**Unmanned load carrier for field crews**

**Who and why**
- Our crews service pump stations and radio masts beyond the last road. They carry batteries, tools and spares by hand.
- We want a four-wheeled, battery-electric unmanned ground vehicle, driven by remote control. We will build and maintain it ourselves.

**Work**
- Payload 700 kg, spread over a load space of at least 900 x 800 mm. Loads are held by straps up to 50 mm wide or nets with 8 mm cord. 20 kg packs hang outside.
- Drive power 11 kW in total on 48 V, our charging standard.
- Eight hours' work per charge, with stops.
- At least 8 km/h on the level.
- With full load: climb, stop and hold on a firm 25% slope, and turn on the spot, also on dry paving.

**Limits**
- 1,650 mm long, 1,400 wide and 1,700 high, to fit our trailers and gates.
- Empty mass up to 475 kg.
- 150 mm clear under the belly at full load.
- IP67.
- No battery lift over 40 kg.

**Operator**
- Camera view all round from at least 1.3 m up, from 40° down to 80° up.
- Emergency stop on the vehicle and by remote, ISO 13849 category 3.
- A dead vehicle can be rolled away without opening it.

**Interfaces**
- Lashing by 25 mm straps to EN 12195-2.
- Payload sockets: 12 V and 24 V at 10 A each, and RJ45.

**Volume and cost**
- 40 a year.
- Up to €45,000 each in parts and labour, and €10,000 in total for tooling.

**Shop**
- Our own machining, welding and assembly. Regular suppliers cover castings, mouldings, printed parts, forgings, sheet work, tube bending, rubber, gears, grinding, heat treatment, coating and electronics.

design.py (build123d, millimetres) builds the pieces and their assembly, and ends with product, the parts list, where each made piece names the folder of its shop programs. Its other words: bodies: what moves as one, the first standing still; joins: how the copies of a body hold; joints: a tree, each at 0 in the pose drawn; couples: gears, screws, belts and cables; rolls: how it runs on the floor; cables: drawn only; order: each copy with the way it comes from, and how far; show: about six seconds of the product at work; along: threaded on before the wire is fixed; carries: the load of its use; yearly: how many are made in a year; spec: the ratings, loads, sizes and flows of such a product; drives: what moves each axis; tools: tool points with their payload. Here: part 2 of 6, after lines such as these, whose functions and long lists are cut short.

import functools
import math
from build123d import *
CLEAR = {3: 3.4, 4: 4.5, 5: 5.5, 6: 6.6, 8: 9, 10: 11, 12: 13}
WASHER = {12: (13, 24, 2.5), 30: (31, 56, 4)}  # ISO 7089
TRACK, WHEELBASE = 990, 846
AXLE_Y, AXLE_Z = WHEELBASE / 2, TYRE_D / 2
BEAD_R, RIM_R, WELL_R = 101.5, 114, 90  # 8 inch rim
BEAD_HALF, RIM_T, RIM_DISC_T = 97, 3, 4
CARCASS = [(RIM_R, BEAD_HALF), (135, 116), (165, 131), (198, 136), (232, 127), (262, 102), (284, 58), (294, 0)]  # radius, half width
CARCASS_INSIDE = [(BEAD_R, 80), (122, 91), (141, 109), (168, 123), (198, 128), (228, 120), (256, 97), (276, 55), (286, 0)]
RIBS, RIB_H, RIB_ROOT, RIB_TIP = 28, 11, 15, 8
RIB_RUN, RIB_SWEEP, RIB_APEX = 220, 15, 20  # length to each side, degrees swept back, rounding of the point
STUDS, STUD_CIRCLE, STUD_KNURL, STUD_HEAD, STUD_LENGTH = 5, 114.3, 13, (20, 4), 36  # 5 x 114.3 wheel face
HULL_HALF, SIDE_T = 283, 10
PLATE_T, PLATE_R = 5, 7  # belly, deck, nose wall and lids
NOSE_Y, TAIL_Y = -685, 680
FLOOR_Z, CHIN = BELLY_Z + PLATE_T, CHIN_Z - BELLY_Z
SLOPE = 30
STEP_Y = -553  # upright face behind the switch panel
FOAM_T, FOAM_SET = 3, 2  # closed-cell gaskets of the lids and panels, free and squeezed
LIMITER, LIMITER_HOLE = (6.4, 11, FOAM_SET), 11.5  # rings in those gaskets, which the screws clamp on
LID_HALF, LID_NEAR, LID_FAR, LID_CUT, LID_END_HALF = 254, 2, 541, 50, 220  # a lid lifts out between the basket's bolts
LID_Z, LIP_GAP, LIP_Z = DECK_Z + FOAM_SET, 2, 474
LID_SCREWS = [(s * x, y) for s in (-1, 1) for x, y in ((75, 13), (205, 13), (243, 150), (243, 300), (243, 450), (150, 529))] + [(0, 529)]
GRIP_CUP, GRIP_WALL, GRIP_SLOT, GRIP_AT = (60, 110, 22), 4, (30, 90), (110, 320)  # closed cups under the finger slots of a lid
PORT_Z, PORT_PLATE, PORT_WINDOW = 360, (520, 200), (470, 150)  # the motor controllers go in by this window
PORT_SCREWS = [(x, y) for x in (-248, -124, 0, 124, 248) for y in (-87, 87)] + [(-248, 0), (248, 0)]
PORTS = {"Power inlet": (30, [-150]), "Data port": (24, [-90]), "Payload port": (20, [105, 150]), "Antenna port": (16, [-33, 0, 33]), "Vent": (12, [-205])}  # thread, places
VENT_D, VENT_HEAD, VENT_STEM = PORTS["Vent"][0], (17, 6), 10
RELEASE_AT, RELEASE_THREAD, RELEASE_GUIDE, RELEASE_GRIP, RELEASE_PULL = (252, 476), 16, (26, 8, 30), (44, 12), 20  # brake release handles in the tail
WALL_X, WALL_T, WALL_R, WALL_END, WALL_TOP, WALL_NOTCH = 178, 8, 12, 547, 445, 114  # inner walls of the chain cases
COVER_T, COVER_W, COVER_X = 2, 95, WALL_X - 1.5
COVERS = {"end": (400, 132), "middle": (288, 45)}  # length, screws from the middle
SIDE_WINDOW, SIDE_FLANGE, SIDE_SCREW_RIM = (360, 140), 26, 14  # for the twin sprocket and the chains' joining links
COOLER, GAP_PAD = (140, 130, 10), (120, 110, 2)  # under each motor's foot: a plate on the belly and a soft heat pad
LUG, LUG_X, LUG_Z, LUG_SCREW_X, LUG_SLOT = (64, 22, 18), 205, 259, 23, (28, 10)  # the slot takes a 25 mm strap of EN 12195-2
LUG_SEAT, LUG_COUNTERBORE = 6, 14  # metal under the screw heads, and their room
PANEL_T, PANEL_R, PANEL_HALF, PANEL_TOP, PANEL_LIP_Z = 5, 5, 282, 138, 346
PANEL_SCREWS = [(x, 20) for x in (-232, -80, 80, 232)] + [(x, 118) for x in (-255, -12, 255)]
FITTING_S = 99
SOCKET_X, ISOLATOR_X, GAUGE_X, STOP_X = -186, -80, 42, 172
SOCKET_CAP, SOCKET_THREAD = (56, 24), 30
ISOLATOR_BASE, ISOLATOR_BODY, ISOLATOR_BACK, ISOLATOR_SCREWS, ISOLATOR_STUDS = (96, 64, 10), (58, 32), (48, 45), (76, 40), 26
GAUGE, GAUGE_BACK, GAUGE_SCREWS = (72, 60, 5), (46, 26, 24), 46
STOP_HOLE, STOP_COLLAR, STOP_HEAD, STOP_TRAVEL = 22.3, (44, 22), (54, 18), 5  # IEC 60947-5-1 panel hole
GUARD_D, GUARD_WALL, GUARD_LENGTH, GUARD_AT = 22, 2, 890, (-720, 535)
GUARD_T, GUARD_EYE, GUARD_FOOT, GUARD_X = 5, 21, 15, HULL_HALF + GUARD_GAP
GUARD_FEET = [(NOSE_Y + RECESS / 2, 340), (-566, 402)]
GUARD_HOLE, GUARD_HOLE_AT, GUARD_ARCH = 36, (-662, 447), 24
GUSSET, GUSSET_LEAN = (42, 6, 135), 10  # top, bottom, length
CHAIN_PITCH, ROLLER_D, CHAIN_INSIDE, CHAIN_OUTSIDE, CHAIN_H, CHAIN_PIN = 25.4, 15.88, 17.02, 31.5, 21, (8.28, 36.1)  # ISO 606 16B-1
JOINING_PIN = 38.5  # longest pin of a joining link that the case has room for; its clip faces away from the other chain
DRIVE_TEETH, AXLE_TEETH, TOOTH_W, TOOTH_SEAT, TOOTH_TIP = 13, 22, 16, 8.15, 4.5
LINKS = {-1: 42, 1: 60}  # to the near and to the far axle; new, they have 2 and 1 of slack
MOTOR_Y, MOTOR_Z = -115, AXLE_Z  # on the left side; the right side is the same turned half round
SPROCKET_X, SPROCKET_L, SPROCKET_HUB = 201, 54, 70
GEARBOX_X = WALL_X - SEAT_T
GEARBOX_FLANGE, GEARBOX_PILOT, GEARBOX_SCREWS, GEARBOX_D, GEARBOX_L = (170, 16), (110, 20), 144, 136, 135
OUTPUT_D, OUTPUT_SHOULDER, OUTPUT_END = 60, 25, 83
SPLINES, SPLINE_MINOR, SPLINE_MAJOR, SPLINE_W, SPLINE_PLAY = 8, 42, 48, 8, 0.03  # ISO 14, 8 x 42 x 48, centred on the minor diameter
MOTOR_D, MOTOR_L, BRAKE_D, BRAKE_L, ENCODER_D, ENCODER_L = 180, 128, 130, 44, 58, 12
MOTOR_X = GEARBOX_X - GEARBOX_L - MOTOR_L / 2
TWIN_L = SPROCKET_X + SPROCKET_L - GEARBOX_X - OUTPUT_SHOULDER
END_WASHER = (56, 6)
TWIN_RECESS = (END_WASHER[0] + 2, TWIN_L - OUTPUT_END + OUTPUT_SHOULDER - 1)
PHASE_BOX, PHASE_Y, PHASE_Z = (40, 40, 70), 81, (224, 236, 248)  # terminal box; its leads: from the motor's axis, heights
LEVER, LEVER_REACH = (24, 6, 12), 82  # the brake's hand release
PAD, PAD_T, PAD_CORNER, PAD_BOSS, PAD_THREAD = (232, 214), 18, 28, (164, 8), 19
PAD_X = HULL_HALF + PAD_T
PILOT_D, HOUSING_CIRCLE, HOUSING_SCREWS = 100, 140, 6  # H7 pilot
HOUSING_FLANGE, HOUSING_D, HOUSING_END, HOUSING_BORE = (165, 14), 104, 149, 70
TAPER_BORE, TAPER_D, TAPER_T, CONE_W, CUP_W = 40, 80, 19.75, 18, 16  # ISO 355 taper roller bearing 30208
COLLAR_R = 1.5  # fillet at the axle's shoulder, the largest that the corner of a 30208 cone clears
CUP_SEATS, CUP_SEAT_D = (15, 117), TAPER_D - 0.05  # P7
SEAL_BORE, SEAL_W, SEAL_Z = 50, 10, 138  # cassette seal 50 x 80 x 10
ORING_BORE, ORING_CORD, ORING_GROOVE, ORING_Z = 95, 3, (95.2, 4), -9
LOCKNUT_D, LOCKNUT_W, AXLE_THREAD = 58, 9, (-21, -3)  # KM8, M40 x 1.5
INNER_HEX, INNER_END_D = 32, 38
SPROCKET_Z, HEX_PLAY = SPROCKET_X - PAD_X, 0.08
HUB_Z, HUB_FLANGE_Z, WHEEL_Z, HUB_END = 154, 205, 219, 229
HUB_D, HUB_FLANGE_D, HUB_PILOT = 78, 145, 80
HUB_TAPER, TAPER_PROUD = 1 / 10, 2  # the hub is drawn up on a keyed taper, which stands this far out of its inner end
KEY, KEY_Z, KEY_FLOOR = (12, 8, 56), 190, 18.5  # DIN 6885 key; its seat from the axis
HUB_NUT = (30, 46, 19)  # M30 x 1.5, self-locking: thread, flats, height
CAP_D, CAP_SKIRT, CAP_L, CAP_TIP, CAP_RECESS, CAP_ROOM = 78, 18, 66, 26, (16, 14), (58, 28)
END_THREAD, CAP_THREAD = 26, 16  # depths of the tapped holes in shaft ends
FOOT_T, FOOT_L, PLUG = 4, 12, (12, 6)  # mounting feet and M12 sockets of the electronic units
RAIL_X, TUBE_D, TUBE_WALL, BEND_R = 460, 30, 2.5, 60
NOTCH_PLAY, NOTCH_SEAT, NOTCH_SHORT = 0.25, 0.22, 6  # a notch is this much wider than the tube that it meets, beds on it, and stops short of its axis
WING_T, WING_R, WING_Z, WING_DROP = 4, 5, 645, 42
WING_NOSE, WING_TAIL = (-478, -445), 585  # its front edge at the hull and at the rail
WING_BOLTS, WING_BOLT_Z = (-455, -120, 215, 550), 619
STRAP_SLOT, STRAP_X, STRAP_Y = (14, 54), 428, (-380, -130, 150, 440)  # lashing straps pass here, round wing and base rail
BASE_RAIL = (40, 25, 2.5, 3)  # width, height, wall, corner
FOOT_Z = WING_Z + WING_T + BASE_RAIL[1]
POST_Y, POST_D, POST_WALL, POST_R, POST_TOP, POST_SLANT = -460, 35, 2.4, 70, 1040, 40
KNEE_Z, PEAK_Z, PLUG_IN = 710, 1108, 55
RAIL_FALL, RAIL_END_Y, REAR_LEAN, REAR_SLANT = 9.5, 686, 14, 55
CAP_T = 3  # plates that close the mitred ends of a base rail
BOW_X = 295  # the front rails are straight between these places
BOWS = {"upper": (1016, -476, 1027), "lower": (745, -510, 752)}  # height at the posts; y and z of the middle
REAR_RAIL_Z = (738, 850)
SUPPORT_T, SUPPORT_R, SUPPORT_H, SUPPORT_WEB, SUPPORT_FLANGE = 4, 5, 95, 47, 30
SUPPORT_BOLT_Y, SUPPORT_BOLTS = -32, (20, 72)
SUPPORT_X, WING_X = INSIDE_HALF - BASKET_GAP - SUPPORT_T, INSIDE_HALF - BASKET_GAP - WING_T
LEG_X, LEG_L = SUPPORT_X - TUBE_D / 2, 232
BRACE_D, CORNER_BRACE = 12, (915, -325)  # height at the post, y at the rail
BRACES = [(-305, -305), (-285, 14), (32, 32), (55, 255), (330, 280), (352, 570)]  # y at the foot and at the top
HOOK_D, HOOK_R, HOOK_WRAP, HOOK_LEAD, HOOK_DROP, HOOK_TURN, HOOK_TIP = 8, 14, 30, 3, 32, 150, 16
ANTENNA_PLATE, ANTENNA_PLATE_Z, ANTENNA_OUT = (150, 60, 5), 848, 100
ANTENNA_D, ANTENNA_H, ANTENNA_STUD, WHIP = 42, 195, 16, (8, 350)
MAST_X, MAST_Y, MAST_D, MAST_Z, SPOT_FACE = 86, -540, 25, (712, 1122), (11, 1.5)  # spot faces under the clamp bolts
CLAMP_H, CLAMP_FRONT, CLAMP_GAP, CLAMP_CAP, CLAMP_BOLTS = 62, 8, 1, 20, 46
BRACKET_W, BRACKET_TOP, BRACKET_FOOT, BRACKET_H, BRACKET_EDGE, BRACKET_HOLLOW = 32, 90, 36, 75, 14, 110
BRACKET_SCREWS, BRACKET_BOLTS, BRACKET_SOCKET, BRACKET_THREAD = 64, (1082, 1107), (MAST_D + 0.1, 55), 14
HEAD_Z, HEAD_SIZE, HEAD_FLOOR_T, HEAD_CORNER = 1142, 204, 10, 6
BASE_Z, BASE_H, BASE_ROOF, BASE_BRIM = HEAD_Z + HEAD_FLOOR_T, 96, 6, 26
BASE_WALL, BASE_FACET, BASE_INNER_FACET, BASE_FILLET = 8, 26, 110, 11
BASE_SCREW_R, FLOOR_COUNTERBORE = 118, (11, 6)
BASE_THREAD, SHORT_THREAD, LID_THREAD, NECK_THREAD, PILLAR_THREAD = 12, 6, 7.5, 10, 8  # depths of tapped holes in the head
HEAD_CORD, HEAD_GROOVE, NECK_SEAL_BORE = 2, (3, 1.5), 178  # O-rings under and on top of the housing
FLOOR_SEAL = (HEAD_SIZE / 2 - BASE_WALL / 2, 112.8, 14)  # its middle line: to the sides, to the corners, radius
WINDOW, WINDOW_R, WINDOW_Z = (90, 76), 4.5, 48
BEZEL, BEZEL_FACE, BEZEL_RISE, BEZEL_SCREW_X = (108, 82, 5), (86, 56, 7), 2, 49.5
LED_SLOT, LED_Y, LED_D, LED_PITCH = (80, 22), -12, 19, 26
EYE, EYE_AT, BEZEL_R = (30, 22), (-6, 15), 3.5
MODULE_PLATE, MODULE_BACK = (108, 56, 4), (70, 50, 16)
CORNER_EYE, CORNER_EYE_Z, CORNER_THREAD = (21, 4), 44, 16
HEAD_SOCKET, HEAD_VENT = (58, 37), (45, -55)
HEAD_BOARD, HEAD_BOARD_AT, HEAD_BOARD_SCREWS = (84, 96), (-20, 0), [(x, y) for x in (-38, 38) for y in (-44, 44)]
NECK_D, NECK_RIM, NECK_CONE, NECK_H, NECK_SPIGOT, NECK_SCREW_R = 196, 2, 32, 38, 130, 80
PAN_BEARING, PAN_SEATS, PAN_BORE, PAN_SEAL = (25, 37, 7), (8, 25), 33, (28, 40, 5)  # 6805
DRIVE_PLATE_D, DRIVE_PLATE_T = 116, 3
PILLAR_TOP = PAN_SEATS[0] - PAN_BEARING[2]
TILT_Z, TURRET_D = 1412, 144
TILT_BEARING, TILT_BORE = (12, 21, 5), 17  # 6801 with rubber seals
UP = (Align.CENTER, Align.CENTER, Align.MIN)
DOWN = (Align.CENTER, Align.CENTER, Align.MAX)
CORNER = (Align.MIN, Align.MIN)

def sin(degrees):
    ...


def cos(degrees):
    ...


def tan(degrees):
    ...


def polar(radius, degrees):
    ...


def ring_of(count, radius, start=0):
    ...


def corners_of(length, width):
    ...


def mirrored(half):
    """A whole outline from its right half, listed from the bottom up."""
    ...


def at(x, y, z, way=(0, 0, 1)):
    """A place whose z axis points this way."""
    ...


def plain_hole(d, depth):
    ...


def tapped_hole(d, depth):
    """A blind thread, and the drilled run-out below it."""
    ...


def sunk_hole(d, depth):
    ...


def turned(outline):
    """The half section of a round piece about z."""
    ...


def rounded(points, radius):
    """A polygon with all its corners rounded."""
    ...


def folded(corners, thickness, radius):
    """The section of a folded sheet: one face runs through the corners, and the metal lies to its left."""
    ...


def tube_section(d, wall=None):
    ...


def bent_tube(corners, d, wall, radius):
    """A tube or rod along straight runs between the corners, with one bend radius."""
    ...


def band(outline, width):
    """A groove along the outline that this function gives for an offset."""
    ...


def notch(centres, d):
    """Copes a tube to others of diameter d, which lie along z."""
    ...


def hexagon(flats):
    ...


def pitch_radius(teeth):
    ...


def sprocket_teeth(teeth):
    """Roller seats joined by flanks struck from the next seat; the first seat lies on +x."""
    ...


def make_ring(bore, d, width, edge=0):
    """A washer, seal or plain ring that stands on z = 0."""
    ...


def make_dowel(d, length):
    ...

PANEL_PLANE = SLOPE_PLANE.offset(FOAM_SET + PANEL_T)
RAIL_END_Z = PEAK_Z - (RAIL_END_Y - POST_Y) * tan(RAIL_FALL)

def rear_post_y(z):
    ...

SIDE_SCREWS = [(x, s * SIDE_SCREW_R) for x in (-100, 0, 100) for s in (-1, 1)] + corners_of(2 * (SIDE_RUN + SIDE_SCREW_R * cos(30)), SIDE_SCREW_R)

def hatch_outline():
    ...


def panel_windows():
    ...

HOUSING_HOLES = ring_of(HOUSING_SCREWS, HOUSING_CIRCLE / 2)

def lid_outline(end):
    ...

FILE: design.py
def lid_blank():
    """With two finger slots, each at the inner side of its cup, so that the fingers hook under the lid."""
    slot_x = GRIP_AT[0] - (GRIP_CUP[0] - GRIP_SLOT[0]) / 2 + GRIP_WALL + 1
    with BuildSketch() as blank:
        add(lid_outline(LID_FAR))
        with Locations((-slot_x, GRIP_AT[1]), (slot_x, GRIP_AT[1])):
            RectangleRounded(*GRIP_SLOT, 10, mode=Mode.SUBTRACT)
    return blank.sketch


def make_grip_cup():
    """Welded watertight under a lid, whose underside is z = 0."""
    length, width, height = GRIP_CUP
    with BuildPart() as cup:
        with BuildSketch():
            RectangleRounded(length, width, 10 + GRIP_WALL)
        extrude(amount=-height)
        with BuildSketch():
            RectangleRounded(length - 2 * GRIP_WALL, width - 2 * GRIP_WALL, 10)
        extrude(amount=GRIP_WALL - height, mode=Mode.SUBTRACT)
    return cup.part


def make_rear_lid():
    with BuildPart() as lid:
        extrude(lid_blank(), amount=PLATE_T, dir=(0, 0, 1))
        with Locations(*LID_SCREWS):
            Hole(CLEAR[6] / 2)
    return lid.part


def make_front_lid():
    """The rear lid with a lip that hangs over the step."""
    lip = LIP_GAP - STEP_Y
    with BuildPart() as lid:
        extrude(lid_blank(), amount=PLATE_T, dir=(0, 0, 1))
        section = folded([(LID_FAR, 0), (lip, 0), (lip, LIP_Z - LID_Z)], PLATE_T, PLATE_R)
        extrude(Plane.YZ * section, amount=LID_END_HALF, both=True)
        with Locations(*LID_SCREWS):
            Hole(CLEAR[6] / 2)
    return lid.part


def make_lid_gasket():
    with BuildPart() as gasket:
        extrude(lid_outline(LID_FAR), amount=FOAM_T)
        extrude(hatch_outline(), amount=FOAM_T, dir=(0, 0, 1), mode=Mode.SUBTRACT)
        with Locations(*LID_SCREWS):
            Hole(LIMITER_HOLE / 2)
    return gasket.part


ISOLATOR_HOLES = [(ISOLATOR_X + x, FITTING_S + y) for x, y in corners_of(*ISOLATOR_SCREWS)]
GAUGE_HOLES = [(GAUGE_X, FITTING_S + s * GAUGE_SCREWS / 2) for s in (-1, 1)]


def make_switch_panel():
    """x across, y up the slope; its face is z = 0, and its lip hangs plumb before the nose."""
    lip_y = NOSE_Y - 1 - PANEL_T
    brow = (lip_y - PANEL_PLANE.origin.Y) / cos(SLOPE)
    drop = PANEL_PLANE.origin.Z + brow * sin(SLOPE) - PANEL_LIP_Z
    section = folded([(PANEL_TOP, 0), (brow, 0), (brow - drop * sin(SLOPE), -drop * cos(SLOPE))], PANEL_T, PANEL_R)
    with BuildPart() as panel:
        extrude(Plane.YZ * section, amount=PANEL_HALF, both=True)
        with BuildSketch():
            for x, d in ((SOCKET_X, SOCKET_THREAD + 0.5), (ISOLATOR_X, ISOLATOR_BACK[0] + 1), (STOP_X, STOP_HOLE)):
                with Locations((x, FITTING_S)):
                    Circle(d / 2)
            with Locations((GAUGE_X, FITTING_S)):
                RectangleRounded(GAUGE_BACK[0] + 2, GAUGE_BACK[1] + 2, 2)
            for places, d in ((PANEL_SCREWS, CLEAR[5]), (ISOLATOR_HOLES, 5), (GAUGE_HOLES, 4)):
                with Locations(*places):
                    Circle(d / 2)
        extrude(amount=-PANEL_T, mode=Mode.SUBTRACT)
    return panel.part


def make_panel_gasket():
    with BuildPart() as gasket:
        with BuildSketch():
            Polygon(*mirrored([(PANEL_HALF, 5), (PANEL_HALF, PANEL_TOP)]))
            add(panel_windows(), mode=Mode.SUBTRACT)
        extrude(amount=FOAM_T)
        with Locations(*PANEL_SCREWS):
            Hole(LIMITER_HOLE / 2)
    return gasket.part


def make_port_plate():
    with BuildPart() as plate:
        with BuildSketch():
            RectangleRounded(*PORT_PLATE, 8)
        extrude(amount=PLATE_T)
        with Locations(*PORT_SCREWS):
            Hole(CLEAR[5] / 2)
        for thread, places in PORTS.values():
            with Locations(*((x, 0) for x in places)):
                Hole(thread / 2)
    return plate.part


def make_port_gasket():
    with BuildPart() as gasket:
        with BuildSketch():
            RectangleRounded(*PORT_PLATE, 8)
            RectangleRounded(*PORT_WINDOW, 10, mode=Mode.SUBTRACT)
        extrude(amount=FOAM_T)
        with Locations(*PORT_SCREWS):
            Hole(LIMITER_HOLE / 2)
    return gasket.part


def make_side_cover():
    with BuildPart() as cover:
        with BuildSketch():
            SlotOverall(*(size + 2 * SIDE_FLANGE for size in SIDE_WINDOW))
        extrude(amount=PLATE_T)
        with Locations(*SIDE_SCREWS):
            Hole(CLEAR[6] / 2)
    return cover.part


def make_side_gasket():
    with BuildPart() as gasket:
        with BuildSketch():
            SlotOverall(*(size + 2 * SIDE_FLANGE for size in SIDE_WINDOW))
            SlotOverall(*SIDE_WINDOW, mode=Mode.SUBTRACT)
        extrude(amount=FOAM_T)
        with Locations(*SIDE_SCREWS):
            Hole(LIMITER_HOLE / 2)
    return gasket.part


def make_chain_cover(kind):
    length, screws = COVERS[kind]
    with BuildPart() as cover:
        with BuildSketch():
            RectangleRounded(COVER_W, length, 3, align=(Align.MIN, Align.CENTER))
        extrude(amount=COVER_T)
        with Locations(*((WALL_X + WALL_T / 2 - COVER_X, s * screws) for s in (-1, 1))):
            Hole(CLEAR[4] / 2)
    return cover.part


# ================================================================ lugs and guard
def make_lug():
    """A lashing bridge; a strap passes behind its middle."""
    with BuildPart() as lug:
        with BuildSketch(Plane.XZ):
            add(rounded(mirrored([(LUG[0] / 2, 0), (LUG[0] / 2, LUG[2])]), 2))
            RectangleRounded(LUG_SLOT[0], 2 * LUG_SLOT[1], 4.5, mode=Mode.SUBTRACT)
        extrude(amount=LUG[1] / 2, both=True)
        with Locations(*((s * LUG_SCREW_X, 0, LUG[2]) for s in (-1, 1))):
            CounterBoreHole(CLEAR[8] / 2, LUG_COUNTERBORE / 2, LUG[2] - LUG_SEAT)
    return lug.part


def make_guard_bar():
    with BuildPart() as bar:
        extrude(tube_section(GUARD_D, GUARD_WALL), amount=GUARD_LENGTH / 2, both=True)
    return bar.part


def make_guard_bracket():
    """Flat: x runs along the vehicle and y up."""
    eye, front, rear = (Vector(p) for p in (GUARD_AT, *GUARD_FEET))
    lobes = [(eye, GUARD_EYE), (front, GUARD_FOOT), (rear, GUARD_FOOT)]
    below = (rear - front).normalized().rotate(Axis.Z, -90)
    with BuildPart() as bracket:
        with BuildSketch():
            outline = []
            for (a, ra), (b, rb) in zip(lobes, lobes[1:] + lobes[:1]):
                out = (b - a).normalized().rotate(Axis.Z, -math.degrees(math.acos((ra - rb) / (b - a).length)))
                outline += [a + out * ra, b + out * rb]
            Polygon(*outline)
            for centre, radius in lobes:
                with Locations(centre):
                    Circle(radius)
            with Locations((front + rear) / 2 + below * GUARD_FOOT):
                SlotCenterToCenter(GUARD_ARCH, 2 * GUARD_ARCH, rotation=math.degrees(math.atan2(below.X, -below.Y)), mode=Mode.SUBTRACT)
        extrude(amount=GUARD_T)
        for places, d in (([GUARD_AT], GUARD_D + 0.3), ([GUARD_HOLE_AT], GUARD_HOLE), (GUARD_FEET, CLEAR[8])):
            with Locations(*places):
                Hole(d / 2)
    return bracket.part


def make_guard_gusset():
    """Hangs from the bar along y = 0, with its long edge on the bracket at x = 0."""
    top, bottom, length = GUSSET
    with BuildPart() as gusset:
        with BuildSketch():
            Polygon((0, 0), (-top, 0), (-bottom, -length), (0, -length))
        extrude(amount=GUARD_T / 2, both=True)
    return gusset.part


# ================================================================ wheels
def whole_section(half):
    return [*half, *((r, -z) for r, z in reversed(half[:-1]))]


def make_tyre():
    """About z: a round carcass with ribs swept back from the crown, which fade out on the sidewalls."""
    outside, inside = whole_section(CARCASS), whole_section(CARCASS_INSIDE)
    with BuildLine(Plane.XZ):
        skin = Spline(*outside)
    stations = []
    for run in (-1, -0.85, -0.68, -0.5, -0.33, -0.18, -0.08, 0, 0.08, 0.18, 0.33, 0.5, 0.68, 0.85, 1):
        along = 0.5 + run * RIB_RUN / skin.length
        sweep_back = RIB_SWEEP * (math.hypot(run * RIB_RUN, RIB_APEX) - RIB_APEX) / (RIB_RUN - RIB_APEX)
        height, slim = RIB_H - (RIB_H + 1) * abs(run) ** 2.5, 1 - 0.4 * run**2
        with BuildSketch(Plane(skin @ along, x_dir=(0, 1, 0), z_dir=skin % along)) as station:
            Polygon((-slim * RIB_ROOT / 2, -4), (slim * RIB_ROOT / 2, -4), (slim * RIB_TIP / 2, height), (-slim * RIB_TIP / 2, height))
        stations.append(station.sketch.rotate(Axis.Z, sweep_back))
    with BuildPart() as rib:
        loft(stations)
    with BuildPart() as tyre:
        with BuildSketch(Plane.XZ):
            with BuildLine():
                Spline(*outside)
                Spline(*inside)
                for side in (0, -1):
                    Polyline(outside[side], (BEAD_R, outside[side][1]), inside[side])
            make_face()
        revolve(axis=Axis.Z)
        with PolarLocations(0, RIBS):
            add(rib.part)
    return tyre.part


WHEEL_CENTRE = TRACK / 2 - PAD_X
STUD_HOLES = ring_of(STUDS, STUD_CIRCLE / 2)


def make_rim():
    """A pressed drop-centre rim with its disc; +z is outboard."""
    seat = [(WELL_R, 52), (BEAD_R, 66), (BEAD_R, BEAD_HALF), (RIM_R, BEAD_HALF)]
    under = [(RIM_R, BEAD_HALF + RIM_T), (BEAD_R - RIM_T, BEAD_HALF + RIM_T), (BEAD_R - RIM_T, 67), (WELL_R - RIM_T, 53)]
    half = seat + under
    with BuildPart() as rim:
        with BuildSketch(Plane.XZ):
            Polygon(*half, *((r, -z) for r, z in reversed(half)))
            with Locations((HUB_PILOT / 2 + 0.1, WHEEL_Z - WHEEL_CENTRE)):
                Rectangle(WELL_R - HUB_PILOT / 2 - 1, RIM_DISC_T, align=CORNER)
        revolve(axis=Axis.Z)
        with Locations(*STUD_HOLES):
            Hole(CLEAR[12] / 2)
        with Locations(at(*polar(WELL_R - 1, 36), 42, (*polar(-1, 36), 0.6))):  # valve
            Cylinder(4, 26, align=UP)
    return rim.part


# ================================================================ axle cartridge
HOUSING_OUTLINE = [
    (CUP_SEAT_D, -PAD_T, 1), (PILOT_D - 0.04, -PAD_T, 1), (PILOT_D - 0.04, 0), (HOUSING_FLANGE[0], 0, 1), (*HOUSING_FLANGE, 1),
    (HOUSING_D, HOUSING_FLANGE[1], 4), (HOUSING_D, HOUSING_END, 2), (CUP_SEAT_D, HOUSING_END, 1), (CUP_SEAT_D, CUP_SEATS[1]), (HOUSING_BORE, CUP_SEATS[1]),
    (HOUSING_BORE, CUP_SEATS[0]), (CUP_SEAT_D, CUP_SEATS[0])]


def make_bearing_housing():
    with BuildPart() as housing:
        revolve(turned(HOUSING_OUTLINE), axis=Axis.Z)
        with Locations((0, 0, ORING_Z - ORING_GROOVE[1] / 2)):
            add(make_ring(ORING_GROOVE[0], HOUSING_D, ORING_GROOVE[1]), mode=Mode.SUBTRACT)
        with Locations(*HOUSING_HOLES):
            Hole(CLEAR[10] / 2)
    return housing.part


COLLAR_Z, JOURNAL_D = CUP_SEATS[1] + TAPER_T, TAPER_BORE + 0.02  # m5
NUT_Z = HUB_END + WASHER[30][2]
AXLE_ENDS, TAPER_ENDS = (SPROCKET_Z + 1, NUT_Z + HUB_NUT[2] + 2), (HUB_Z - TAPER_PROUD, HUB_END - TAPER_PROUD)


def taper_d(z):
    return SEAL_BORE - HUB_TAPER * (z - TAPER_ENDS[0])


AXLE_OUTLINE = [
    (0, AXLE_ENDS[0]), (INNER_END_D, AXLE_ENDS[0], 3), (INNER_END_D, AXLE_THREAD[0]), (TAPER_BORE, AXLE_THREAD[0] + 1), (TAPER_BORE, AXLE_THREAD[1]),
    (JOURNAL_D, AXLE_THREAD[1]), (JOURNAL_D, COLLAR_Z), (SEAL_BORE, COLLAR_Z), (SEAL_BORE, TAPER_ENDS[0]), (taper_d(TAPER_ENDS[1]), TAPER_ENDS[1], 1),
    (HUB_NUT[0], TAPER_ENDS[1]), (HUB_NUT[0], AXLE_ENDS[1], 1), (0, AXLE_ENDS[1])]


def mill_hexagon(flats, start, end):
    """Cuts six flats on a round shaft between two heights."""
    with BuildPart() as chips:
        with BuildSketch(Plane.XY.offset(start)):
            Circle(flats)
            RegularPolygon(flats / 2, 6, major_radius=False, mode=Mode.SUBTRACT)
        extrude(amount=end - start)
    add(chips.part, mode=Mode.SUBTRACT)


def make_key():
    with BuildPart() as key:
        with BuildSketch(Plane.YZ):
            SlotOverall(KEY[2], KEY[0], rotation=90)
        extrude(amount=KEY[1])
    return key.part


def make_stub_axle():
    with BuildPart() as axle:
        revolve(turned(AXLE_OUTLINE), axis=Axis.Z)
        shoulder = axle.faces().filter_by(Plane.XY).sort_by_distance((0, 0, COLLAR_Z))[0]
        fillet(shoulder.inner_wires().edges(), COLLAR_R)
        mill_hexagon(INNER_HEX - HEX_PLAY, AXLE_ENDS[0], SPROCKET_Z + SPROCKET_L)
        with Locations((KEY_FLOOR, 0, KEY_Z)):
            add(make_key(), mode=Mode.SUBTRACT)
        with Locations(at(0, 0, AXLE_ENDS[0], (0, 0, -1))):
            tapped_hole(12, END_THREAD)
        with Locations((0, 0, AXLE_ENDS[1])):
            tapped_hole(8, CAP_THREAD)
    return axle.part


def make_bearing_cup():
    """Its back face is z = 0."""
    with BuildPart() as cup:
        revolve(turned([(66, 0), (TAPER_D, 0, 1.2), (TAPER_D, CUP_W, 0.5), (74, CUP_W)]), axis=Axis.Z)
    return cup.part


def make_bearing_cone():
    """Inner ring, rollers and cage, in the cup's coordinates."""
    start = TAPER_T - CONE_W
    with BuildPart() as cone:
        revolve(turned([(TAPER_BORE, start, 1), (65.9 + start / 2, start), (73.9, CUP_W), (60, TAPER_T), (TAPER_BORE, TAPER_T, COLLAR_R)]), axis=Axis.Z)
    return cone.part


HUB_OUTLINE = [
    (taper_d(HUB_Z), HUB_Z, 1), (HUB_D, HUB_Z, 1), (HUB_D, HUB_FLANGE_Z, 4), (HUB_FLANGE_D, HUB_FLANGE_Z, 1), (HUB_FLANGE_D, WHEEL_Z, 1), (HUB_PILOT, WHEEL_Z),
    (HUB_PILOT, HUB_END, 1), (taper_d(HUB_END), HUB_END)]
KEYWAY_TO = KEY_FLOOR + KEY[1] + 0.3


def make_hub():
    with BuildPart() as hub:
        revolve(turned(HUB_OUTLINE), axis=Axis.Z)
        Box(KEYWAY_TO, KEY[0], HUB_END, align=(Align.MIN, Align.CENTER, Align.MIN), mode=Mode.SUBTRACT)
        with Locations(*((x, y, WHEEL_Z) for x, y in STUD_HOLES)):
            Hole(STUD_KNURL / 2)
    return hub.part


CAP_OUTLINE = [(CAP_ROOM[0], 0), (CAP_D, 0, 1), (CAP_D, CAP_SKIRT), (CAP_TIP, CAP_L), (CAP_RECESS[0], CAP_L), (CAP_RECESS[0], CAP_L - CAP_RECESS[1]),
               (CLEAR[8], CAP_L - CAP_RECESS[1]), (CLEAR[8], CAP_ROOM[1]), CAP_ROOM]


def make_hub_cap():
    """Covers the hub nut, and carries no load."""
    with BuildPart() as cap:
        revolve(turned(CAP_OUTLINE), axis=Axis.Z)
    return cap.part


def make_end_washer():
    with BuildPart() as washer:
        Cylinder(END_WASHER[0] / 2, END_WASHER[1], align=UP)
        Hole(CLEAR[12] / 2)
    return washer.part


# ================================================================ chain drive
def tooth_band(teeth, z):
    """The corners of one row of teeth in a sprocket's turned outline; the tips are thinned to lead the chain in."""
    tip, start = 2 * (pitch_radius(teeth) + TOOTH_TIP), 2 * pitch_radius(teeth)
    return [(start, z), (tip, z + 2), (tip, z + TOOTH_W - 2), (start, z + TOOTH_W)]


AXLE_SPROCKET_OUTLINE = [(INNER_HEX, 0), *tooth_band(AXLE_TEETH, 0), (SPROCKET_HUB, TOOTH_W, 3), (SPROCKET_HUB, SPROCKET_L, 1), (INNER_HEX, SPROCKET_L)]
TWIN_ROWS = (TWIN_L - SPROCKET_L, TWIN_L - TOOTH_W)
TWIN_OUTLINE = [
    (SPLINE_MINOR, 0, 1), (SPROCKET_HUB, 0, 1), (SPROCKET_HUB, TWIN_ROWS[0]), *tooth_band(DRIVE_TEETH, TWIN_ROWS[0]), (SPROCKET_HUB, TWIN_ROWS[0] + TOOTH_W),
    (SPROCKET_HUB, TWIN_ROWS[1]), *tooth_band(DRIVE_TEETH, TWIN_ROWS[1]), (TWIN_RECESS[0], TWIN_L), (TWIN_RECESS[0], TWIN_L - TWIN_RECESS[1]),
    (SPLINE_MINOR, TWIN_L - TWIN_RECESS[1])]


def splines(width, major):
    with BuildSketch() as ribs:
        with PolarLocations(0, SPLINES):
            RectangleRounded(major / 2, width, 0.5, align=(Align.MIN, Align.CENTER))
    return ribs.sketch


def make_axle_sprocket():
    with BuildPart() as sprocket:
        revolve(turned(AXLE_SPROCKET_OUTLINE), axis=Axis.Z)
        extrude(sprocket_teeth(AXLE_TEETH), amount=SPROCKET_L, dir=(0, 0, 1), mode=Mode.INTERSECT)
        with BuildSketch():
            hexagon(INNER_HEX)
        extrude(amount=SPROCKET_L, mode=Mode.SUBTRACT)
    return sprocket.part


def make_twin_sprocket():
    with BuildPart() as sprocket:
        revolve(turned(TWIN_OUTLINE), axis=Axis.Z)
        extrude(sprocket_teeth(DRIVE_TEETH), amount=TWIN_L, dir=(0, 0, 1), mode=Mode.INTERSECT)
        extrude(splines(SPLINE_W, SPLINE_MAJOR), amount=TWIN_L, dir=(0, 0, 1), mode=Mode.SUBTRACT)
    return sprocket.part


def chain_arcs(end):
    """The arcs of the pitch line, anticlockwise round the drive and the axle sprocket: centre, radius, start angle, sweep, and degrees a link."""
    axle, small, large = Vector(end * AXLE_Y - MOTOR_Y, 0), pitch_radius(DRIVE_TEETH), pitch_radius(AXLE_TEETH)
    spread_angle, toward = math.degrees(math.asin((large - small) / axle.length)), 90 - 90 * end
    return [(Vector(0, 0), small, toward + 90 + spread_angle, 180 - 2 * spread_angle, 360 / DRIVE_TEETH),
            (axle, large, toward - 90 - spread_angle, 180 + 2 * spread_angle, 360 / AXLE_TEETH)]


def on_arc(arc, share, offset=0):
    centre, radius, start, sweep_angle, _ = arc
    return centre + Vector(polar(radius + offset, start + share * sweep_angle))


def chain_rollers(end):
    """Every roller's centre, and the angle of one roller on the axle sprocket. The run back to the drive sprocket holds the slack, drawn straight."""
    arcs, rollers = chain_arcs(end), []
    wraps = [arc[3] / arc[4] for arc in arcs]
    taut = (on_arc(arcs[1], 0) - on_arc(arcs[0], 1)).length / CHAIN_PITCH
    u = -arcs[0][2] / arcs[0][4] % 1
    for arc, following, wrapped, free in zip(arcs, arcs[::-1], wraps, (taut, LINKS[end] - sum(wraps) - taut)):
        a, b, phase = on_arc(arc, 1), on_arc(following, 0), (arc[2] + u * arc[4]) % arc[4]
        while u < wrapped + free:
            rollers.append(on_arc(arc, u / wrapped) if u < wrapped else a + (b - a) * ((u - wrapped) / free))
            u += 1
        u -= wrapped + free
    return rollers, phase


def chain_loop(end, offset):
    """The face inside the chain's pitch line, grown by the offset."""
    arcs = chain_arcs(end)
    with BuildSketch() as loop:
        with BuildLine():
            for arc, following in zip(arcs, arcs[::-1]):
                ThreePointArc(*(on_arc(arc, share, offset) for share in (0, 0.5, 1)))
                Line(on_arc(arc, 1, offset), on_arc(following, 0, offset))
        make_face()
    return loop.sketch


def make_chain(end):
    """About the drive sprocket's axis: straight-sided plates, rollers and pins; the plates of a side are one band, and the joining link has no clip."""
    rollers = chain_rollers(end)[0]
    with BuildPart() as chain:
        for side in (-1, 1):
            with BuildSketch(Plane.XY.offset(side * CHAIN_INSIDE / 2)):
                add(chain_loop(end, CHAIN_H / 2))
                add(chain_loop(end, -CHAIN_H / 2), mode=Mode.SUBTRACT)
            extrude(amount=side * (CHAIN_OUTSIDE - CHAIN_INSIDE) / 2)
        with Locations(*rollers):
            Cylinder(ROLLER_D / 2, CHAIN_INSIDE)
            Cylinder(CHAIN_PIN[0] / 2, CHAIN_PIN[1])
        with Locations(*rollers[:2]), Locations((0, 0, end * (JOINING_PIN - CHAIN_PIN[1]) / 2)):
            Cylinder(CHAIN_PIN[0] / 2, JOINING_PIN)
    return chain.part


# ================================================================ drive unit; z runs along the shaft from the gearbox's mounting face
MOTOR_END = -GEARBOX_L - MOTOR_L
BRAKE_END = MOTOR_END - BRAKE_L
LEVER_Z, BRAKE_PLUG_Z = MOTOR_END - 16, BRAKE_END + 12


def make_gearbox_case():
    (size, thick), (pilot, long) = GEARBOX_FLANGE, GEARBOX_PILOT
    with BuildPart() as case:
        with BuildSketch():
            RectangleRounded(size, size, 12)
            with Locations(*corners_of(GEARBOX_SCREWS, GEARBOX_SCREWS)):
                Circle(CLEAR[10] / 2, mode=Mode.SUBTRACT)
            Circle(pilot / 2 - 5, mode=Mode.SUBTRACT)
        extrude(amount=-thick)
        revolve(turned([(OUTPUT_D + 0.1, long), (pilot, long, 1), (pilot, -thick), (GEARBOX_D, -thick), (GEARBOX_D, 20 - GEARBOX_L), (MOTOR_D, 20 - GEARBOX_L, 2),
                        (MOTOR_D, -GEARBOX_L), (50.1, -GEARBOX_L), (50.1, -110), (110, -110), (110, -30), (OUTPUT_D + 0.1, -30)]), axis=Axis.Z)
    return case.part


def make_gearbox_output():
    """Planet carrier and splined output shaft."""
    minor = SPLINE_MINOR - SPLINE_PLAY
    with BuildPart() as shaft:
        revolve(turned([(0, -60), (22, -60), (22, -109.9), (108, -109.9), (108, -30.1), (OUTPUT_D, -30.1), (OUTPUT_D, OUTPUT_SHOULDER), (minor, OUTPUT_SHOULDER),
                        (minor, OUTPUT_END), (0, OUTPUT_END)]), axis=Axis.Z)
        extrude(Pos(0, 0, OUTPUT_SHOULDER) * splines(SPLINE_W - SPLINE_PLAY, SPLINE_MAJOR - 0.6), amount=OUTPUT_END - OUTPUT_SHOULDER, dir=(0, 0, 1))
        with Locations((0, 0, OUTPUT_END)):
            plain_hole(12, END_THREAD)
    return shaft.part


def make_gearbox_sun():
    with BuildPart() as sun:
        revolve(turned([(0, -114), (24, -114), (24, 2 - GEARBOX_L), (50, 2 - GEARBOX_L), (50, -110), (21, -110), (21, -62), (0, -62)]), axis=Axis.Z)
    return sun.part

def make_motor_stator():
    """Ribbed housing and windings, with a flat foot that leads their heat into the belly, and a terminal box."""
    middle, foot = MOTOR_X - GEARBOX_X, FLOOR_Z + COOLER[2] + GAP_PAD[2] - MOTOR_Z
    with BuildPart() as stator:
        revolve(turned([(25.1, -GEARBOX_L), (MOTOR_D, -GEARBOX_L, 1), (MOTOR_D, MOTOR_END, 3), (25.1, MOTOR_END), (25.1, MOTOR_END + 20), (101, MOTOR_END + 20),
                        (101, -GEARBOX_L - 20), (25.1, -GEARBOX_L - 20)]), axis=Axis.Z)
        with Locations(*((0, 0, MOTOR_END + 14 * k) for k in range(1, 9))):
            add(make_ring(MOTOR_D - 14, MOTOR_D + 2, 6), mode=Mode.SUBTRACT)
        with Locations((0, foot, middle)):
            Box(GAP_PAD[1], 36, GAP_PAD[0], align=(Align.CENTER, Align.MIN, Align.CENTER))
        with Locations((MOTOR_D / 2 - 1, PHASE_Z[1] - MOTOR_Z, middle)):
            Box(*PHASE_BOX, align=(Align.MAX, Align.CENTER, Align.CENTER))
    return stator.part


def make_motor_rotor():
    with BuildPart() as rotor:
        revolve(turned([(0, -114), (24, -114), (24, -GEARBOX_L), (25, -GEARBOX_L), (25, -GEARBOX_L - 20.1), (100, -GEARBOX_L - 20.1), (100, MOTOR_END + 20.1),
                        (25, MOTOR_END + 20.1), (25, MOTOR_END), (20, MOTOR_END), (20, BRAKE_END + 2), (10, BRAKE_END + 2), (10, BRAKE_END - 7),
                        (0, BRAKE_END - 7)]), axis=Axis.Z)
    return rotor.part


def make_brake_body():
    """Coil, springs and pressure plate, with the lever of the hand release and a socket toward the middle of the hull."""
    with BuildPart() as brake:
        revolve(turned([(120, MOTOR_END), (BRAKE_D, MOTOR_END), (BRAKE_D, BRAKE_END, 3), (30, BRAKE_END), (30, MOTOR_END - 10.4), (120, MOTOR_END - 10.4)]), axis=Axis.Z)
        with Locations((LEVER_REACH + 4, 0, LEVER_Z)):
            Box(*LEVER, align=(Align.MAX, Align.CENTER, Align.CENTER))
        with Locations(at(BRAKE_D / 2 - 1, 0, BRAKE_PLUG_Z, (1, 0, 0))):
            Cylinder(PLUG[0] / 2, PLUG[1] + 1, align=UP)
    return brake.part


def make_encoder():
    with BuildPart() as encoder:
        revolve(turned([(10.1, BRAKE_END), (ENCODER_D, BRAKE_END), (ENCODER_D, BRAKE_END - ENCODER_L, 2), (0, BRAKE_END - ENCODER_L), (0, BRAKE_END - 8),
                        (10.1, BRAKE_END - 8)]), axis=Axis.Z)
        with Locations(at(ENCODER_D / 2 - 1, 0, BRAKE_END - ENCODER_L / 2, (1, 0, 0))):
            Cylinder(4, PLUG[1] + 1, align=UP)
    return encoder.part


def make_release_guide():
    """The sealed bush of a pull handle; it stands on the tail at z = 0, and the Bowden cable leaves its inner end."""
    d, height, stem = RELEASE_GUIDE
    with BuildPart() as guide:
        revolve(turned([(0, -stem), (RELEASE_THREAD, -stem, 1), (RELEASE_THREAD, 0), (d, 0), (d, height, 2), (8.1, height), (8.1, RELEASE_PULL - stem + 8),
                        (11.1, RELEASE_PULL - stem + 8), (11.1, 3 - stem), (0, 3 - stem)]), axis=Axis.Z)
    return guide.part


def make_release_handle():
    """Pulled out and given a quarter turn, it locks and holds the brake off; drawn pushed in."""
    (length, d), (_, height, stem) = RELEASE_GRIP, RELEASE_GUIDE
    with BuildPart() as handle:
        revolve(turned([(0, 3 - stem), (11, 3 - stem), (11, 8 - stem), (8, 8 - stem), (8, height + 2 * d), (0, height + 2 * d)]), axis=Axis.Z)
        with Locations(at(0, 0, height + 2 * d, (0, 1, 0))):
            add(Pos(0, 0, -length / 2) * make_dowel(d, length))
    return handle.part


# ================================================================ basket weldment; side frames are drawn in the plane x = 0
def rail_z(y):
    return PEAK_Z - (y - POST_Y) * tan(RAIL_FALL)


def rail_underside(y):
    return rail_z(y) - TUBE_D / 2 / cos(RAIL_FALL)


BASE_RAIL_Z = FOOT_Z - BASE_RAIL[1] / 2
SLANTS = {"front": POST_SLANT, "rear": -REAR_SLANT}
MITRES = {which: Plane((0, y + (KNEE_Z - BASE_RAIL_Z) * tan(SLANTS[which]), BASE_RAIL_Z), x_dir=(1, 0, 0), z_dir=(0, -sin(SLANTS[which]), cos(SLANTS[which])))
          for which, y in (("front", POST_Y), ("rear", rear_post_y(KNEE_Z)))}  # the ends of a base rail, square to the tubes that stand on them
POST_PATH = [(0, POST_Y, POST_TOP), (0, POST_Y, KNEE_Z), tuple(MITRES["front"].offset(CAP_T).origin)]
TOP_RAIL_PATH = [(0, POST_Y, POST_TOP - PLUG_IN), (0, POST_Y, PEAK_Z), (0, RAIL_END_Y, RAIL_END_Z), (0, rear_post_y(KNEE_Z), KNEE_Z), tuple(MITRES["rear"].offset(CAP_T).origin)]


def make_corner_post():
    return bent_tube(POST_PATH, POST_D, POST_WALL, POST_R)


def make_top_rail():
    """Plugs into the corner post, falls to the rear and turns down to the base rail."""
    return bent_tube(TOP_RAIL_PATH, TUBE_D, TUBE_WALL, BEND_R)


def make_base_rail():
    width, height, wall, corner = BASE_RAIL
    with BuildPart() as rail:
        with BuildSketch(Plane.XZ):
            with Locations((0, BASE_RAIL_Z)):
                RectangleRounded(width, height, corner)
                RectangleRounded(width - 2 * wall, height - 2 * wall, corner - wall, mode=Mode.SUBTRACT)
        extrude(amount=TAIL_Y, both=True)
        for mitre in MITRES.values():
            split(bisect_by=mitre, keep=Keep.BOTTOM)
    return rail.part


def make_rail_cap(which):
    with BuildPart() as cap:
        with BuildSketch():
            RectangleRounded(BASE_RAIL[0], math.floor(BASE_RAIL[1] / abs(sin(SLANTS[which]))), BASE_RAIL[3])
        extrude(amount=CAP_T)
    return cap.part


def bow_path(which):
    """The centre line of a front rail, which stops short of the posts' axes."""
    end_z, y, z = BOWS[which]
    knee, post = Vector(BOW_X, y, z), Vector(RAIL_X, POST_Y, end_z)
    end = post + (knee - post).normalized() * (NOTCH_SHORT + 2)
    return [(s * p.X, p.Y, p.Z) for s, p in ((-1, end), (-1, knee), (1, knee), (1, end))]


def bow_notches(which):
    return [(s * (RAIL_X + NOTCH_SEAT), POST_Y, BOWS[which][0]) for s in (-1, 1)]


def tube_notches(span, both_ends):
    return [(-NOTCH_SEAT, 0, 0), (span + NOTCH_SEAT, 0, 0)][:1 + both_ends]


def make_bowed_rail(which):
    with BuildPart() as rail:
        add(bent_tube(bow_path(which), TUBE_D, TUBE_WALL, BEND_R))
        notch(bow_notches(which), POST_D)
    return rail.part


def make_notched_tube(span, both_ends=True):
    """Along x, coped at x = 0 and perhaps at x = span to tubes that lie along z."""
    with BuildPart() as tube:
        extrude(Plane.YZ.offset(NOTCH_SHORT) * tube_section(TUBE_D, TUBE_WALL), amount=span - NOTCH_SHORT * (1 + both_ends))
        notch(tube_notches(span, both_ends), TUBE_D)
    return tube.part


UPRIGHT_ENDS = {"front": (BOWS["lower"][1:], BOWS["upper"][1:]), "rear": tuple((rear_post_y(z), z) for z in REAR_RAIL_Z)}
UPRIGHT_SPANS = {which: math.dist(*ends) for which, ends in UPRIGHT_ENDS.items()}


def make_rear_rail():
    return make_notched_tube(2 * RAIL_X)


def make_tail_rail():
    return make_notched_tube(2 * LEG_X)


def make_upright(which):
    return make_notched_tube(UPRIGHT_SPANS[which])


def make_leg():
    return make_notched_tube(LEG_L, both_ends=False)


def brace_layout(number):
    """Foot (y, z), rise in degrees, length, and the mitres at foot and top. Brace 0 ties the post to the rail."""
    foot, top_y = ((BRACES[number - 1][0], FOOT_Z), BRACES[number - 1][1]) if number else ((POST_Y + POST_D / 2, CORNER_BRACE[0]), CORNER_BRACE[1])
    top = (top_y, rail_underside(top_y))
    rise = math.degrees(math.atan2(top[1] - foot[1], top[0] - foot[0]))
    return foot, rise, math.dist(foot, top), (rise - 90 if number else rise), rise + RAIL_FALL - 90


def make_brace(number):
    """Along z; a mitre moves the cut along z by its tangent times x."""
    _, _, length, foot, top = brace_layout(number)
    with BuildPart() as brace:
        with Locations((0, 0, -BRACE_D)):
            Cylinder(BRACE_D / 2, length + 2 * BRACE_D, align=UP)
        split(bisect_by=Plane((0, 0, 0), z_dir=(-sin(foot), 0, cos(foot))))
        split(bisect_by=Plane((0, 0, length), z_dir=(-sin(top), 0, cos(top))), keep=Keep.BOTTOM)
    return brace.part


HOOK_SEAT = (TUBE_D + HOOK_D) / 2
HOOK_HEADING = Vector(sin(HOOK_WRAP), 0, -cos(HOOK_WRAP))
HOOK_START = Vector(cos(HOOK_WRAP), 0, sin(HOOK_WRAP)) * HOOK_SEAT - HOOK_HEADING * HOOK_LEAD


def make_hook():
    """Its head lies round the rail, which runs along the y axis; the eye curls in under the rail."""
    with BuildPart() as hook:
        with BuildLine(Plane.XZ) as path:
            CenterArc((0, 0), HOOK_SEAT, HOOK_WRAP, -HOOK_WRAP)
            Line((HOOK_START.X, HOOK_START.Z), polar(HOOK_SEAT, HOOK_WRAP))
            Line((HOOK_SEAT, 0), (HOOK_SEAT, -HOOK_DROP))
            curl = JernArc((HOOK_SEAT, -HOOK_DROP), (0, -1), HOOK_R, -HOOK_TURN)
            Line(curl @ 1, curl @ 1 + (curl % 1) * HOOK_TIP)
        sweep(Plane(HOOK_START, z_dir=HOOK_HEADING) * tube_section(HOOK_D), Wire(path.edges()))
    return hook.part


def make_wing(side):
    """A shelf over the tyres, with a flange that hangs inside the hull side."""
    edge, top, inner = RAIL_X + BASE_RAIL[0] / 2, WING_Z + WING_T, WING_X
    section = folded([(edge, top), (inner, top), (inner, top - WING_DROP)], WING_T, WING_R)
    square = HULL_HALF + 20
    with BuildPart() as wing:
        extrude(Plane.XZ * section, amount=TAIL_Y, both=True)
        with BuildSketch():
            Polygon((inner, WING_NOSE[0]), (square, WING_NOSE[0]), (edge - BASE_RAIL[0], WING_NOSE[1]), (edge, WING_NOSE[1]), (edge, WING_TAIL), (inner, WING_TAIL))
            with Locations(*((STRAP_X, y) for y in STRAP_Y)):
                RectangleRounded(*STRAP_SLOT, 5, mode=Mode.SUBTRACT)
        extrude(amount=top, mode=Mode.INTERSECT)
        with Locations(*(at(inner, y, WING_BOLT_Z, (-1, 0, 0)) for y in WING_BOLTS)):
            plain_hole(CLEAR[8], WING_T)
        if side < 0:
            mirror(about=Plane.YZ, mode=Mode.REPLACE)
    return wing.part


def make_support(side):
    """An angle round the back of a leg, which stands on the z axis."""
    out = TUBE_D / 2 + SUPPORT_T
    section = folded([(out, -SUPPORT_WEB), (out, out), (out - SUPPORT_FLANGE, out)], SUPPORT_T, SUPPORT_R)
    with BuildPart() as support:
        extrude(section, amount=SUPPORT_H, dir=(0, 0, 1))
        with Locations(*(at(out, SUPPORT_BOLT_Y, z, (1, 0, 0)) for z in SUPPORT_BOLTS)):
            plain_hole(CLEAR[10], SUPPORT_T)
        if side < 0:
            mirror(about=Plane.YZ, mode=Mode.REPLACE)
    return support.part


def make_antenna_plate():
    """Reaches out to -x from a rear post, which passes the origin."""
    length, width, thick = ANTENNA_PLATE
    with BuildPart() as plate:
        with BuildSketch():
            with Locations((-NOTCH_SHORT, 0)):
                RectangleRounded(length, width, 10, align=(Align.MAX, Align.CENTER))
            with Locations((1, 0)):
                Circle(TUBE_D / 2 + 1.1, mode=Mode.SUBTRACT)
        extrude(amount=thick / 2, both=True)
        with Locations((-ANTENNA_OUT, 0)):
            Hole(ANTENNA_STUD / 2 + 0.25)
    return plate.part


def make_antenna_base():
    """The whip's spring base, with the satellite antenna in its top, above the load."""
    d = ANTENNA_D
    with BuildPart() as base:
        revolve(turned([(0, -20), (ANTENNA_STUD, -20, 1), (ANTENNA_STUD, 0), (d, 0), (d, 20), (d + 6, 35), (d + 6, 75), (d, 90), (d, ANTENNA_H, 3),
                        (WHIP[0], ANTENNA_H), (WHIP[0], ANTENNA_H - 20), (0, ANTENNA_H - 20)]), axis=Axis.Z)
    return base.part


def make_antenna_whip():
    with BuildPart() as whip:
        revolve(turned([(0, ANTENNA_H - 20), (WHIP[0], ANTENNA_H - 20), (WHIP[0], ANTENNA_H + WHIP[1], 2), (0, ANTENNA_H + WHIP[1])]), axis=Axis.Z)
    return whip.part


# ================================================================ mast
CLAMP_BOLT_Z = [BOWS[which][2] + s * CLAMP_BOLTS / 2 for which in ("lower", "upper") for s in (-1, 1)]


def make_mast_post():
    """Along z, with its foot at z = 0; it is solid, so that the bolts can't crush it."""
    with BuildPart() as post:
        Cylinder(MAST_D / 2, MAST_Z[1] - MAST_Z[0], align=UP)
        with Locations(*(at(0, -MAST_D / 2, z - MAST_Z[0], (0, -1, 0)) for z in CLAMP_BOLT_Z)):
            CounterBoreHole(CLEAR[6] / 2, SPOT_FACE[0] / 2, SPOT_FACE[1])
        with Locations(*(at(0, 0, z - MAST_Z[0], (1, 0, 0)) for z in BRACKET_BOLTS)):
            Hole(CLEAR[5] / 2)
    return post.part


def make_mast_clamp(which):
    """A saddle between the post, which stands on the z axis, and a rail that lies along x behind it."""
    rail = BOWS[which][1] - MAST_Y
    with BuildPart() as clamp:
        with BuildSketch(Plane.YZ):
            with Locations((CLAMP_FRONT, 0)):
                Rectangle(rail - CLAMP_GAP - CLAMP_FRONT, CLAMP_H, align=(Align.MIN, Align.CENTER))
            with Locations((rail, 0)):
                Circle(TUBE_D / 2, mode=Mode.SUBTRACT)
        extrude(amount=MAST_D / 2, both=True)
        Hole(MAST_D / 2)
        with Locations(*(at(0, 0, s * CLAMP_BOLTS / 2, (0, 1, 0)) for s in (-1, 1))):
            Hole(CLEAR[6] / 2)
    return clamp.part


def make_clamp_cap():
    """Behind a rail that lies along the x axis."""
    with BuildPart() as cap:
        with BuildSketch(Plane.YZ) as outline:
            with Locations((CLAMP_GAP, 0)):
                Rectangle(CLAMP_CAP, CLAMP_H, align=(Align.MIN, Align.CENTER))
            fillet(outline.vertices().group_by(Axis.X)[-1], 4)
            Circle(TUBE_D / 2, mode=Mode.SUBTRACT)
        extrude(amount=MAST_D / 2, both=True)
        with Locations(*(at(0, 0, s * CLAMP_BOLTS / 2, (0, 1, 0)) for s in (-1, 1))):
            Hole(6 / 2)
    return cap.part


def make_head_bracket():
    """A flared socket for a post; its top is z = 0."""
    with BuildPart() as bracket:
        with BuildSketch(Plane.YZ):
            with BuildLine():
                Polyline((-BRACKET_TOP / 2, -BRACKET_EDGE), (-BRACKET_TOP / 2, 0), (BRACKET_TOP / 2, 0), (BRACKET_TOP / 2, -BRACKET_EDGE))
                Line((-BRACKET_FOOT / 2, -BRACKET_H), (BRACKET_FOOT / 2, -BRACKET_H))
                for s in (-1, 1):
                    RadiusArc((s * BRACKET_FOOT / 2, -BRACKET_H), (s * BRACKET_TOP / 2, -BRACKET_EDGE), s * BRACKET_HOLLOW)
            make_face()
        extrude(amount=BRACKET_W / 2, both=True)
        with Locations(at(0, 0, -BRACKET_H, (0, 0, -1))):
            plain_hole(*BRACKET_SOCKET)
        with Locations(*(at(0, 0, z - HEAD_Z, (1, 0, 0)) for z in BRACKET_BOLTS)):
            Hole(CLEAR[5] / 2)
        with GridLocations(0, BRACKET_SCREWS, 1, 2):
            tapped_hole(6, BRACKET_THREAD)
    return bracket.part


# ================================================================ sensor base
BASE_HOLES = ring_of(4, BASE_SCREW_R, 45)
NECK_HOLES = ring_of(4, NECK_SCREW_R, 45)
BRACKET_HOLES = corners_of(2 * MAST_X, BRACKET_SCREWS)
HEAD_BOARD_HOLES = [(HEAD_BOARD_AT[0] + x, HEAD_BOARD_AT[1] + y) for x, y in HEAD_BOARD_SCREWS]
FACET_R = (HEAD_SIZE - BASE_FACET) * cos(45)
FACES = [Rot(0, 0, 90 * k) * Plane((0, -HEAD_SIZE / 2, WINDOW_Z), x_dir=(1, 0, 0), z_dir=(0, -1, 0)).location for k in range(4)]
FACETS = [at(*polar(FACET_R, a), CORNER_EYE_Z, (*polar(1, a), 0)) for a in (45, 135, 225, 315)]
BEZEL_HOLES = [(-BEZEL_SCREW_X, 0), (BEZEL_SCREW_X, 0)]


def octagon(half, facet):
    """A square with its corners cut off at this distance from the middle."""
    short = facet / cos(45) - half
    return mirrored([(short, -half), (half, -short), (half, short), (short, half)])


def floor_seal_outline(offset=0):
    half, facet, radius = (size + offset for size in FLOOR_SEAL)
    return rounded(octagon(half, facet), radius)


def make_head_floor():
    with BuildPart() as floor:
        with BuildSketch():
            RectangleRounded(HEAD_SIZE, HEAD_SIZE, HEAD_CORNER)
        extrude(amount=-HEAD_FLOOR_T)
        extrude(band(floor_seal_outline, HEAD_GROOVE[0]), amount=HEAD_GROOVE[1], dir=(0, 0, -1), mode=Mode.SUBTRACT)
        with Locations(*BRACKET_HOLES):
            CounterBoreHole(CLEAR[6] / 2, FLOOR_COUNTERBORE[0] / 2, FLOOR_COUNTERBORE[1])
        with Locations(*BASE_HOLES):
            Hole(CLEAR[5] / 2)
        with Locations(HEAD_SOCKET):
            Hole(CORNER_THREAD / 2)
        with Locations(HEAD_VENT):
            Hole(VENT_D / 2)
        with Locations(*HEAD_BOARD_HOLES):
            tapped_hole(3, SHORT_THREAD)
    return floor.part


def make_sensor_housing():
    """Open below: a square brim over a body with four windows and four cut corners."""
    with BuildPart() as housing:
        with BuildSketch():
            Polygon(*octagon(HEAD_SIZE / 2, FACET_R))
        extrude(amount=BASE_H - BASE_BRIM)
        with BuildSketch(Plane.XY.offset(BASE_H)):
            RectangleRounded(HEAD_SIZE, HEAD_SIZE, HEAD_CORNER)
        extrude(amount=-BASE_BRIM)
        extrude(rounded(octagon(HEAD_SIZE / 2 - BASE_WALL, BASE_INNER_FACET), BASE_FILLET), amount=BASE_H - BASE_ROOF, dir=(0, 0, 1), mode=Mode.SUBTRACT)
        with BuildSketch(*FACES):
            RectangleRounded(*WINDOW, WINDOW_R)
        extrude(amount=-BASE_WALL, mode=Mode.SUBTRACT)
        with Locations(*FACES):
            with Locations(*BEZEL_HOLES):
                sunk_hole(3, BASE_WALL)
        with Locations(*FACETS):
            plain_hole(CORNER_THREAD, FACET_R - BASE_INNER_FACET)
        with Locations(*(at(x, y, 0, (0, 0, -1)) for x, y in BASE_HOLES)):
            tapped_hole(5, BASE_THREAD)
        with Locations((0, 0, BASE_H)):
            plain_hole(NECK_SPIGOT, BASE_ROOF)
            with Locations(*NECK_HOLES):
                plain_hole(CLEAR[5], BASE_ROOF)
        with BuildSketch(Plane.XY.offset(BASE_H)):
            add(tube_section(NECK_SEAL_BORE + HEAD_CORD + HEAD_GROOVE[0], HEAD_GROOVE[0]))
        extrude(amount=-HEAD_GROOVE[1], mode=Mode.SUBTRACT)
    return housing.part


def make_camera_bezel():
    """Its flange seals on the inside of the wall at z = 0, and its face stands in the window."""
    with BuildPart() as bezel:
        with BuildSketch():
            RectangleRounded(*BEZEL[:2], BEZEL_R)
        extrude(amount=-BEZEL[2])
        with BuildSketch():
            with Locations((0, BEZEL_RISE)):
                RectangleRounded(*BEZEL_FACE[:2], BEZEL_R)
        extrude(amount=BEZEL_FACE[2])
        with BuildSketch():
            for size, place in ((LED_SLOT, (0, LED_Y)), (EYE, EYE_AT)):
                with Locations(place):
                    RectangleRounded(*size, BEZEL_R)
            with Locations(*BEZEL_HOLES):
                Circle(CLEAR[3] / 2)
        extrude(amount=BEZEL_FACE[2], both=True, mode=Mode.SUBTRACT)
    return bezel.part


def make_side_camera():
    """Camera and infrared lamp module, in the bezel's coordinates."""
    with BuildPart() as module:
        with Locations((0, 0, -BEZEL[2])):
            Box(*MODULE_PLATE, align=DOWN)
            Box(*MODULE_BACK[:2], MODULE_PLATE[2] + MODULE_BACK[2], align=DOWN)
            with Locations(*BEZEL_HOLES):
                plain_hole(3, MODULE_PLATE[2])
        with BuildSketch(Plane.XY.offset(-BEZEL[2])):
            for size, place in ((LED_SLOT, (0, LED_Y)), (EYE, EYE_AT)):
                with Locations(place):
                    RectangleRounded(size[0] - 0.4, size[1] - 0.4, BEZEL_R)
        extrude(amount=BEZEL[2] + BEZEL_FACE[2] - 3)
    return module.part


def make_led_lenses():
    with BuildPart() as lenses:
        with Locations((0, LED_Y, BEZEL_FACE[2] - 3)):
            Box(2 * LED_PITCH, 2, 0.5, align=UP)
            with GridLocations(LED_PITCH, 0, 3, 1):
                Cone(LED_D / 2, LED_D / 2 - 3, 3, align=UP)
    return lenses.part


def make_side_pane():
    with BuildPart() as pane:
        with BuildSketch(Plane.XY.offset(BEZEL_FACE[2] - 3)):
            with Locations(EYE_AT):
                RectangleRounded(EYE[0] - 2, EYE[1] - 2, BEZEL_R)
        extrude(amount=2)
    return pane.part


@functools.cache
def make_round_sensor(thread, head, height):
    with BuildPart() as sensor:
        revolve(turned([(0, -24), (thread, -24, 1), (thread, 0), (head, 0), (head, height, height / 3), (head / 2, height), (head / 2, height - 1), (0, height - 1)]),
                axis=Axis.Z)
    return sensor.part


# ================================================================ pan joint
PAN_SEAL_Z, PAN_SEAT_D, TILT_SEAT_D = NECK_H - PAN_SEAL[2], PAN_BEARING[1] - 0.02, TILT_BEARING[1] - 0.01  # N7 and M7 seats
NECK_OUTLINE = [
    (PAN_SEAT_D, PILLAR_TOP, 0.3), (DRIVE_PLATE_D, PILLAR_TOP), (DRIVE_PLATE_D, -BASE_ROOF), (NECK_SPIGOT - 0.1, -BASE_ROOF, 1), (NECK_SPIGOT - 0.1, 0), (NECK_D, 0),
    (NECK_D, NECK_RIM), (TURRET_D, NECK_CONE), (TURRET_D, NECK_H, 1), (PAN_SEAL[1], NECK_H, 0.5), (PAN_SEAL[1], PAN_SEAL_Z), (PAN_SEAT_D, PAN_SEAL_Z, 0.3),
    (PAN_SEAT_D, PAN_SEATS[1]), (PAN_BORE, PAN_SEATS[1]), (PAN_BORE, PAN_SEATS[0]), (PAN_SEAT_D, PAN_SEATS[0])]
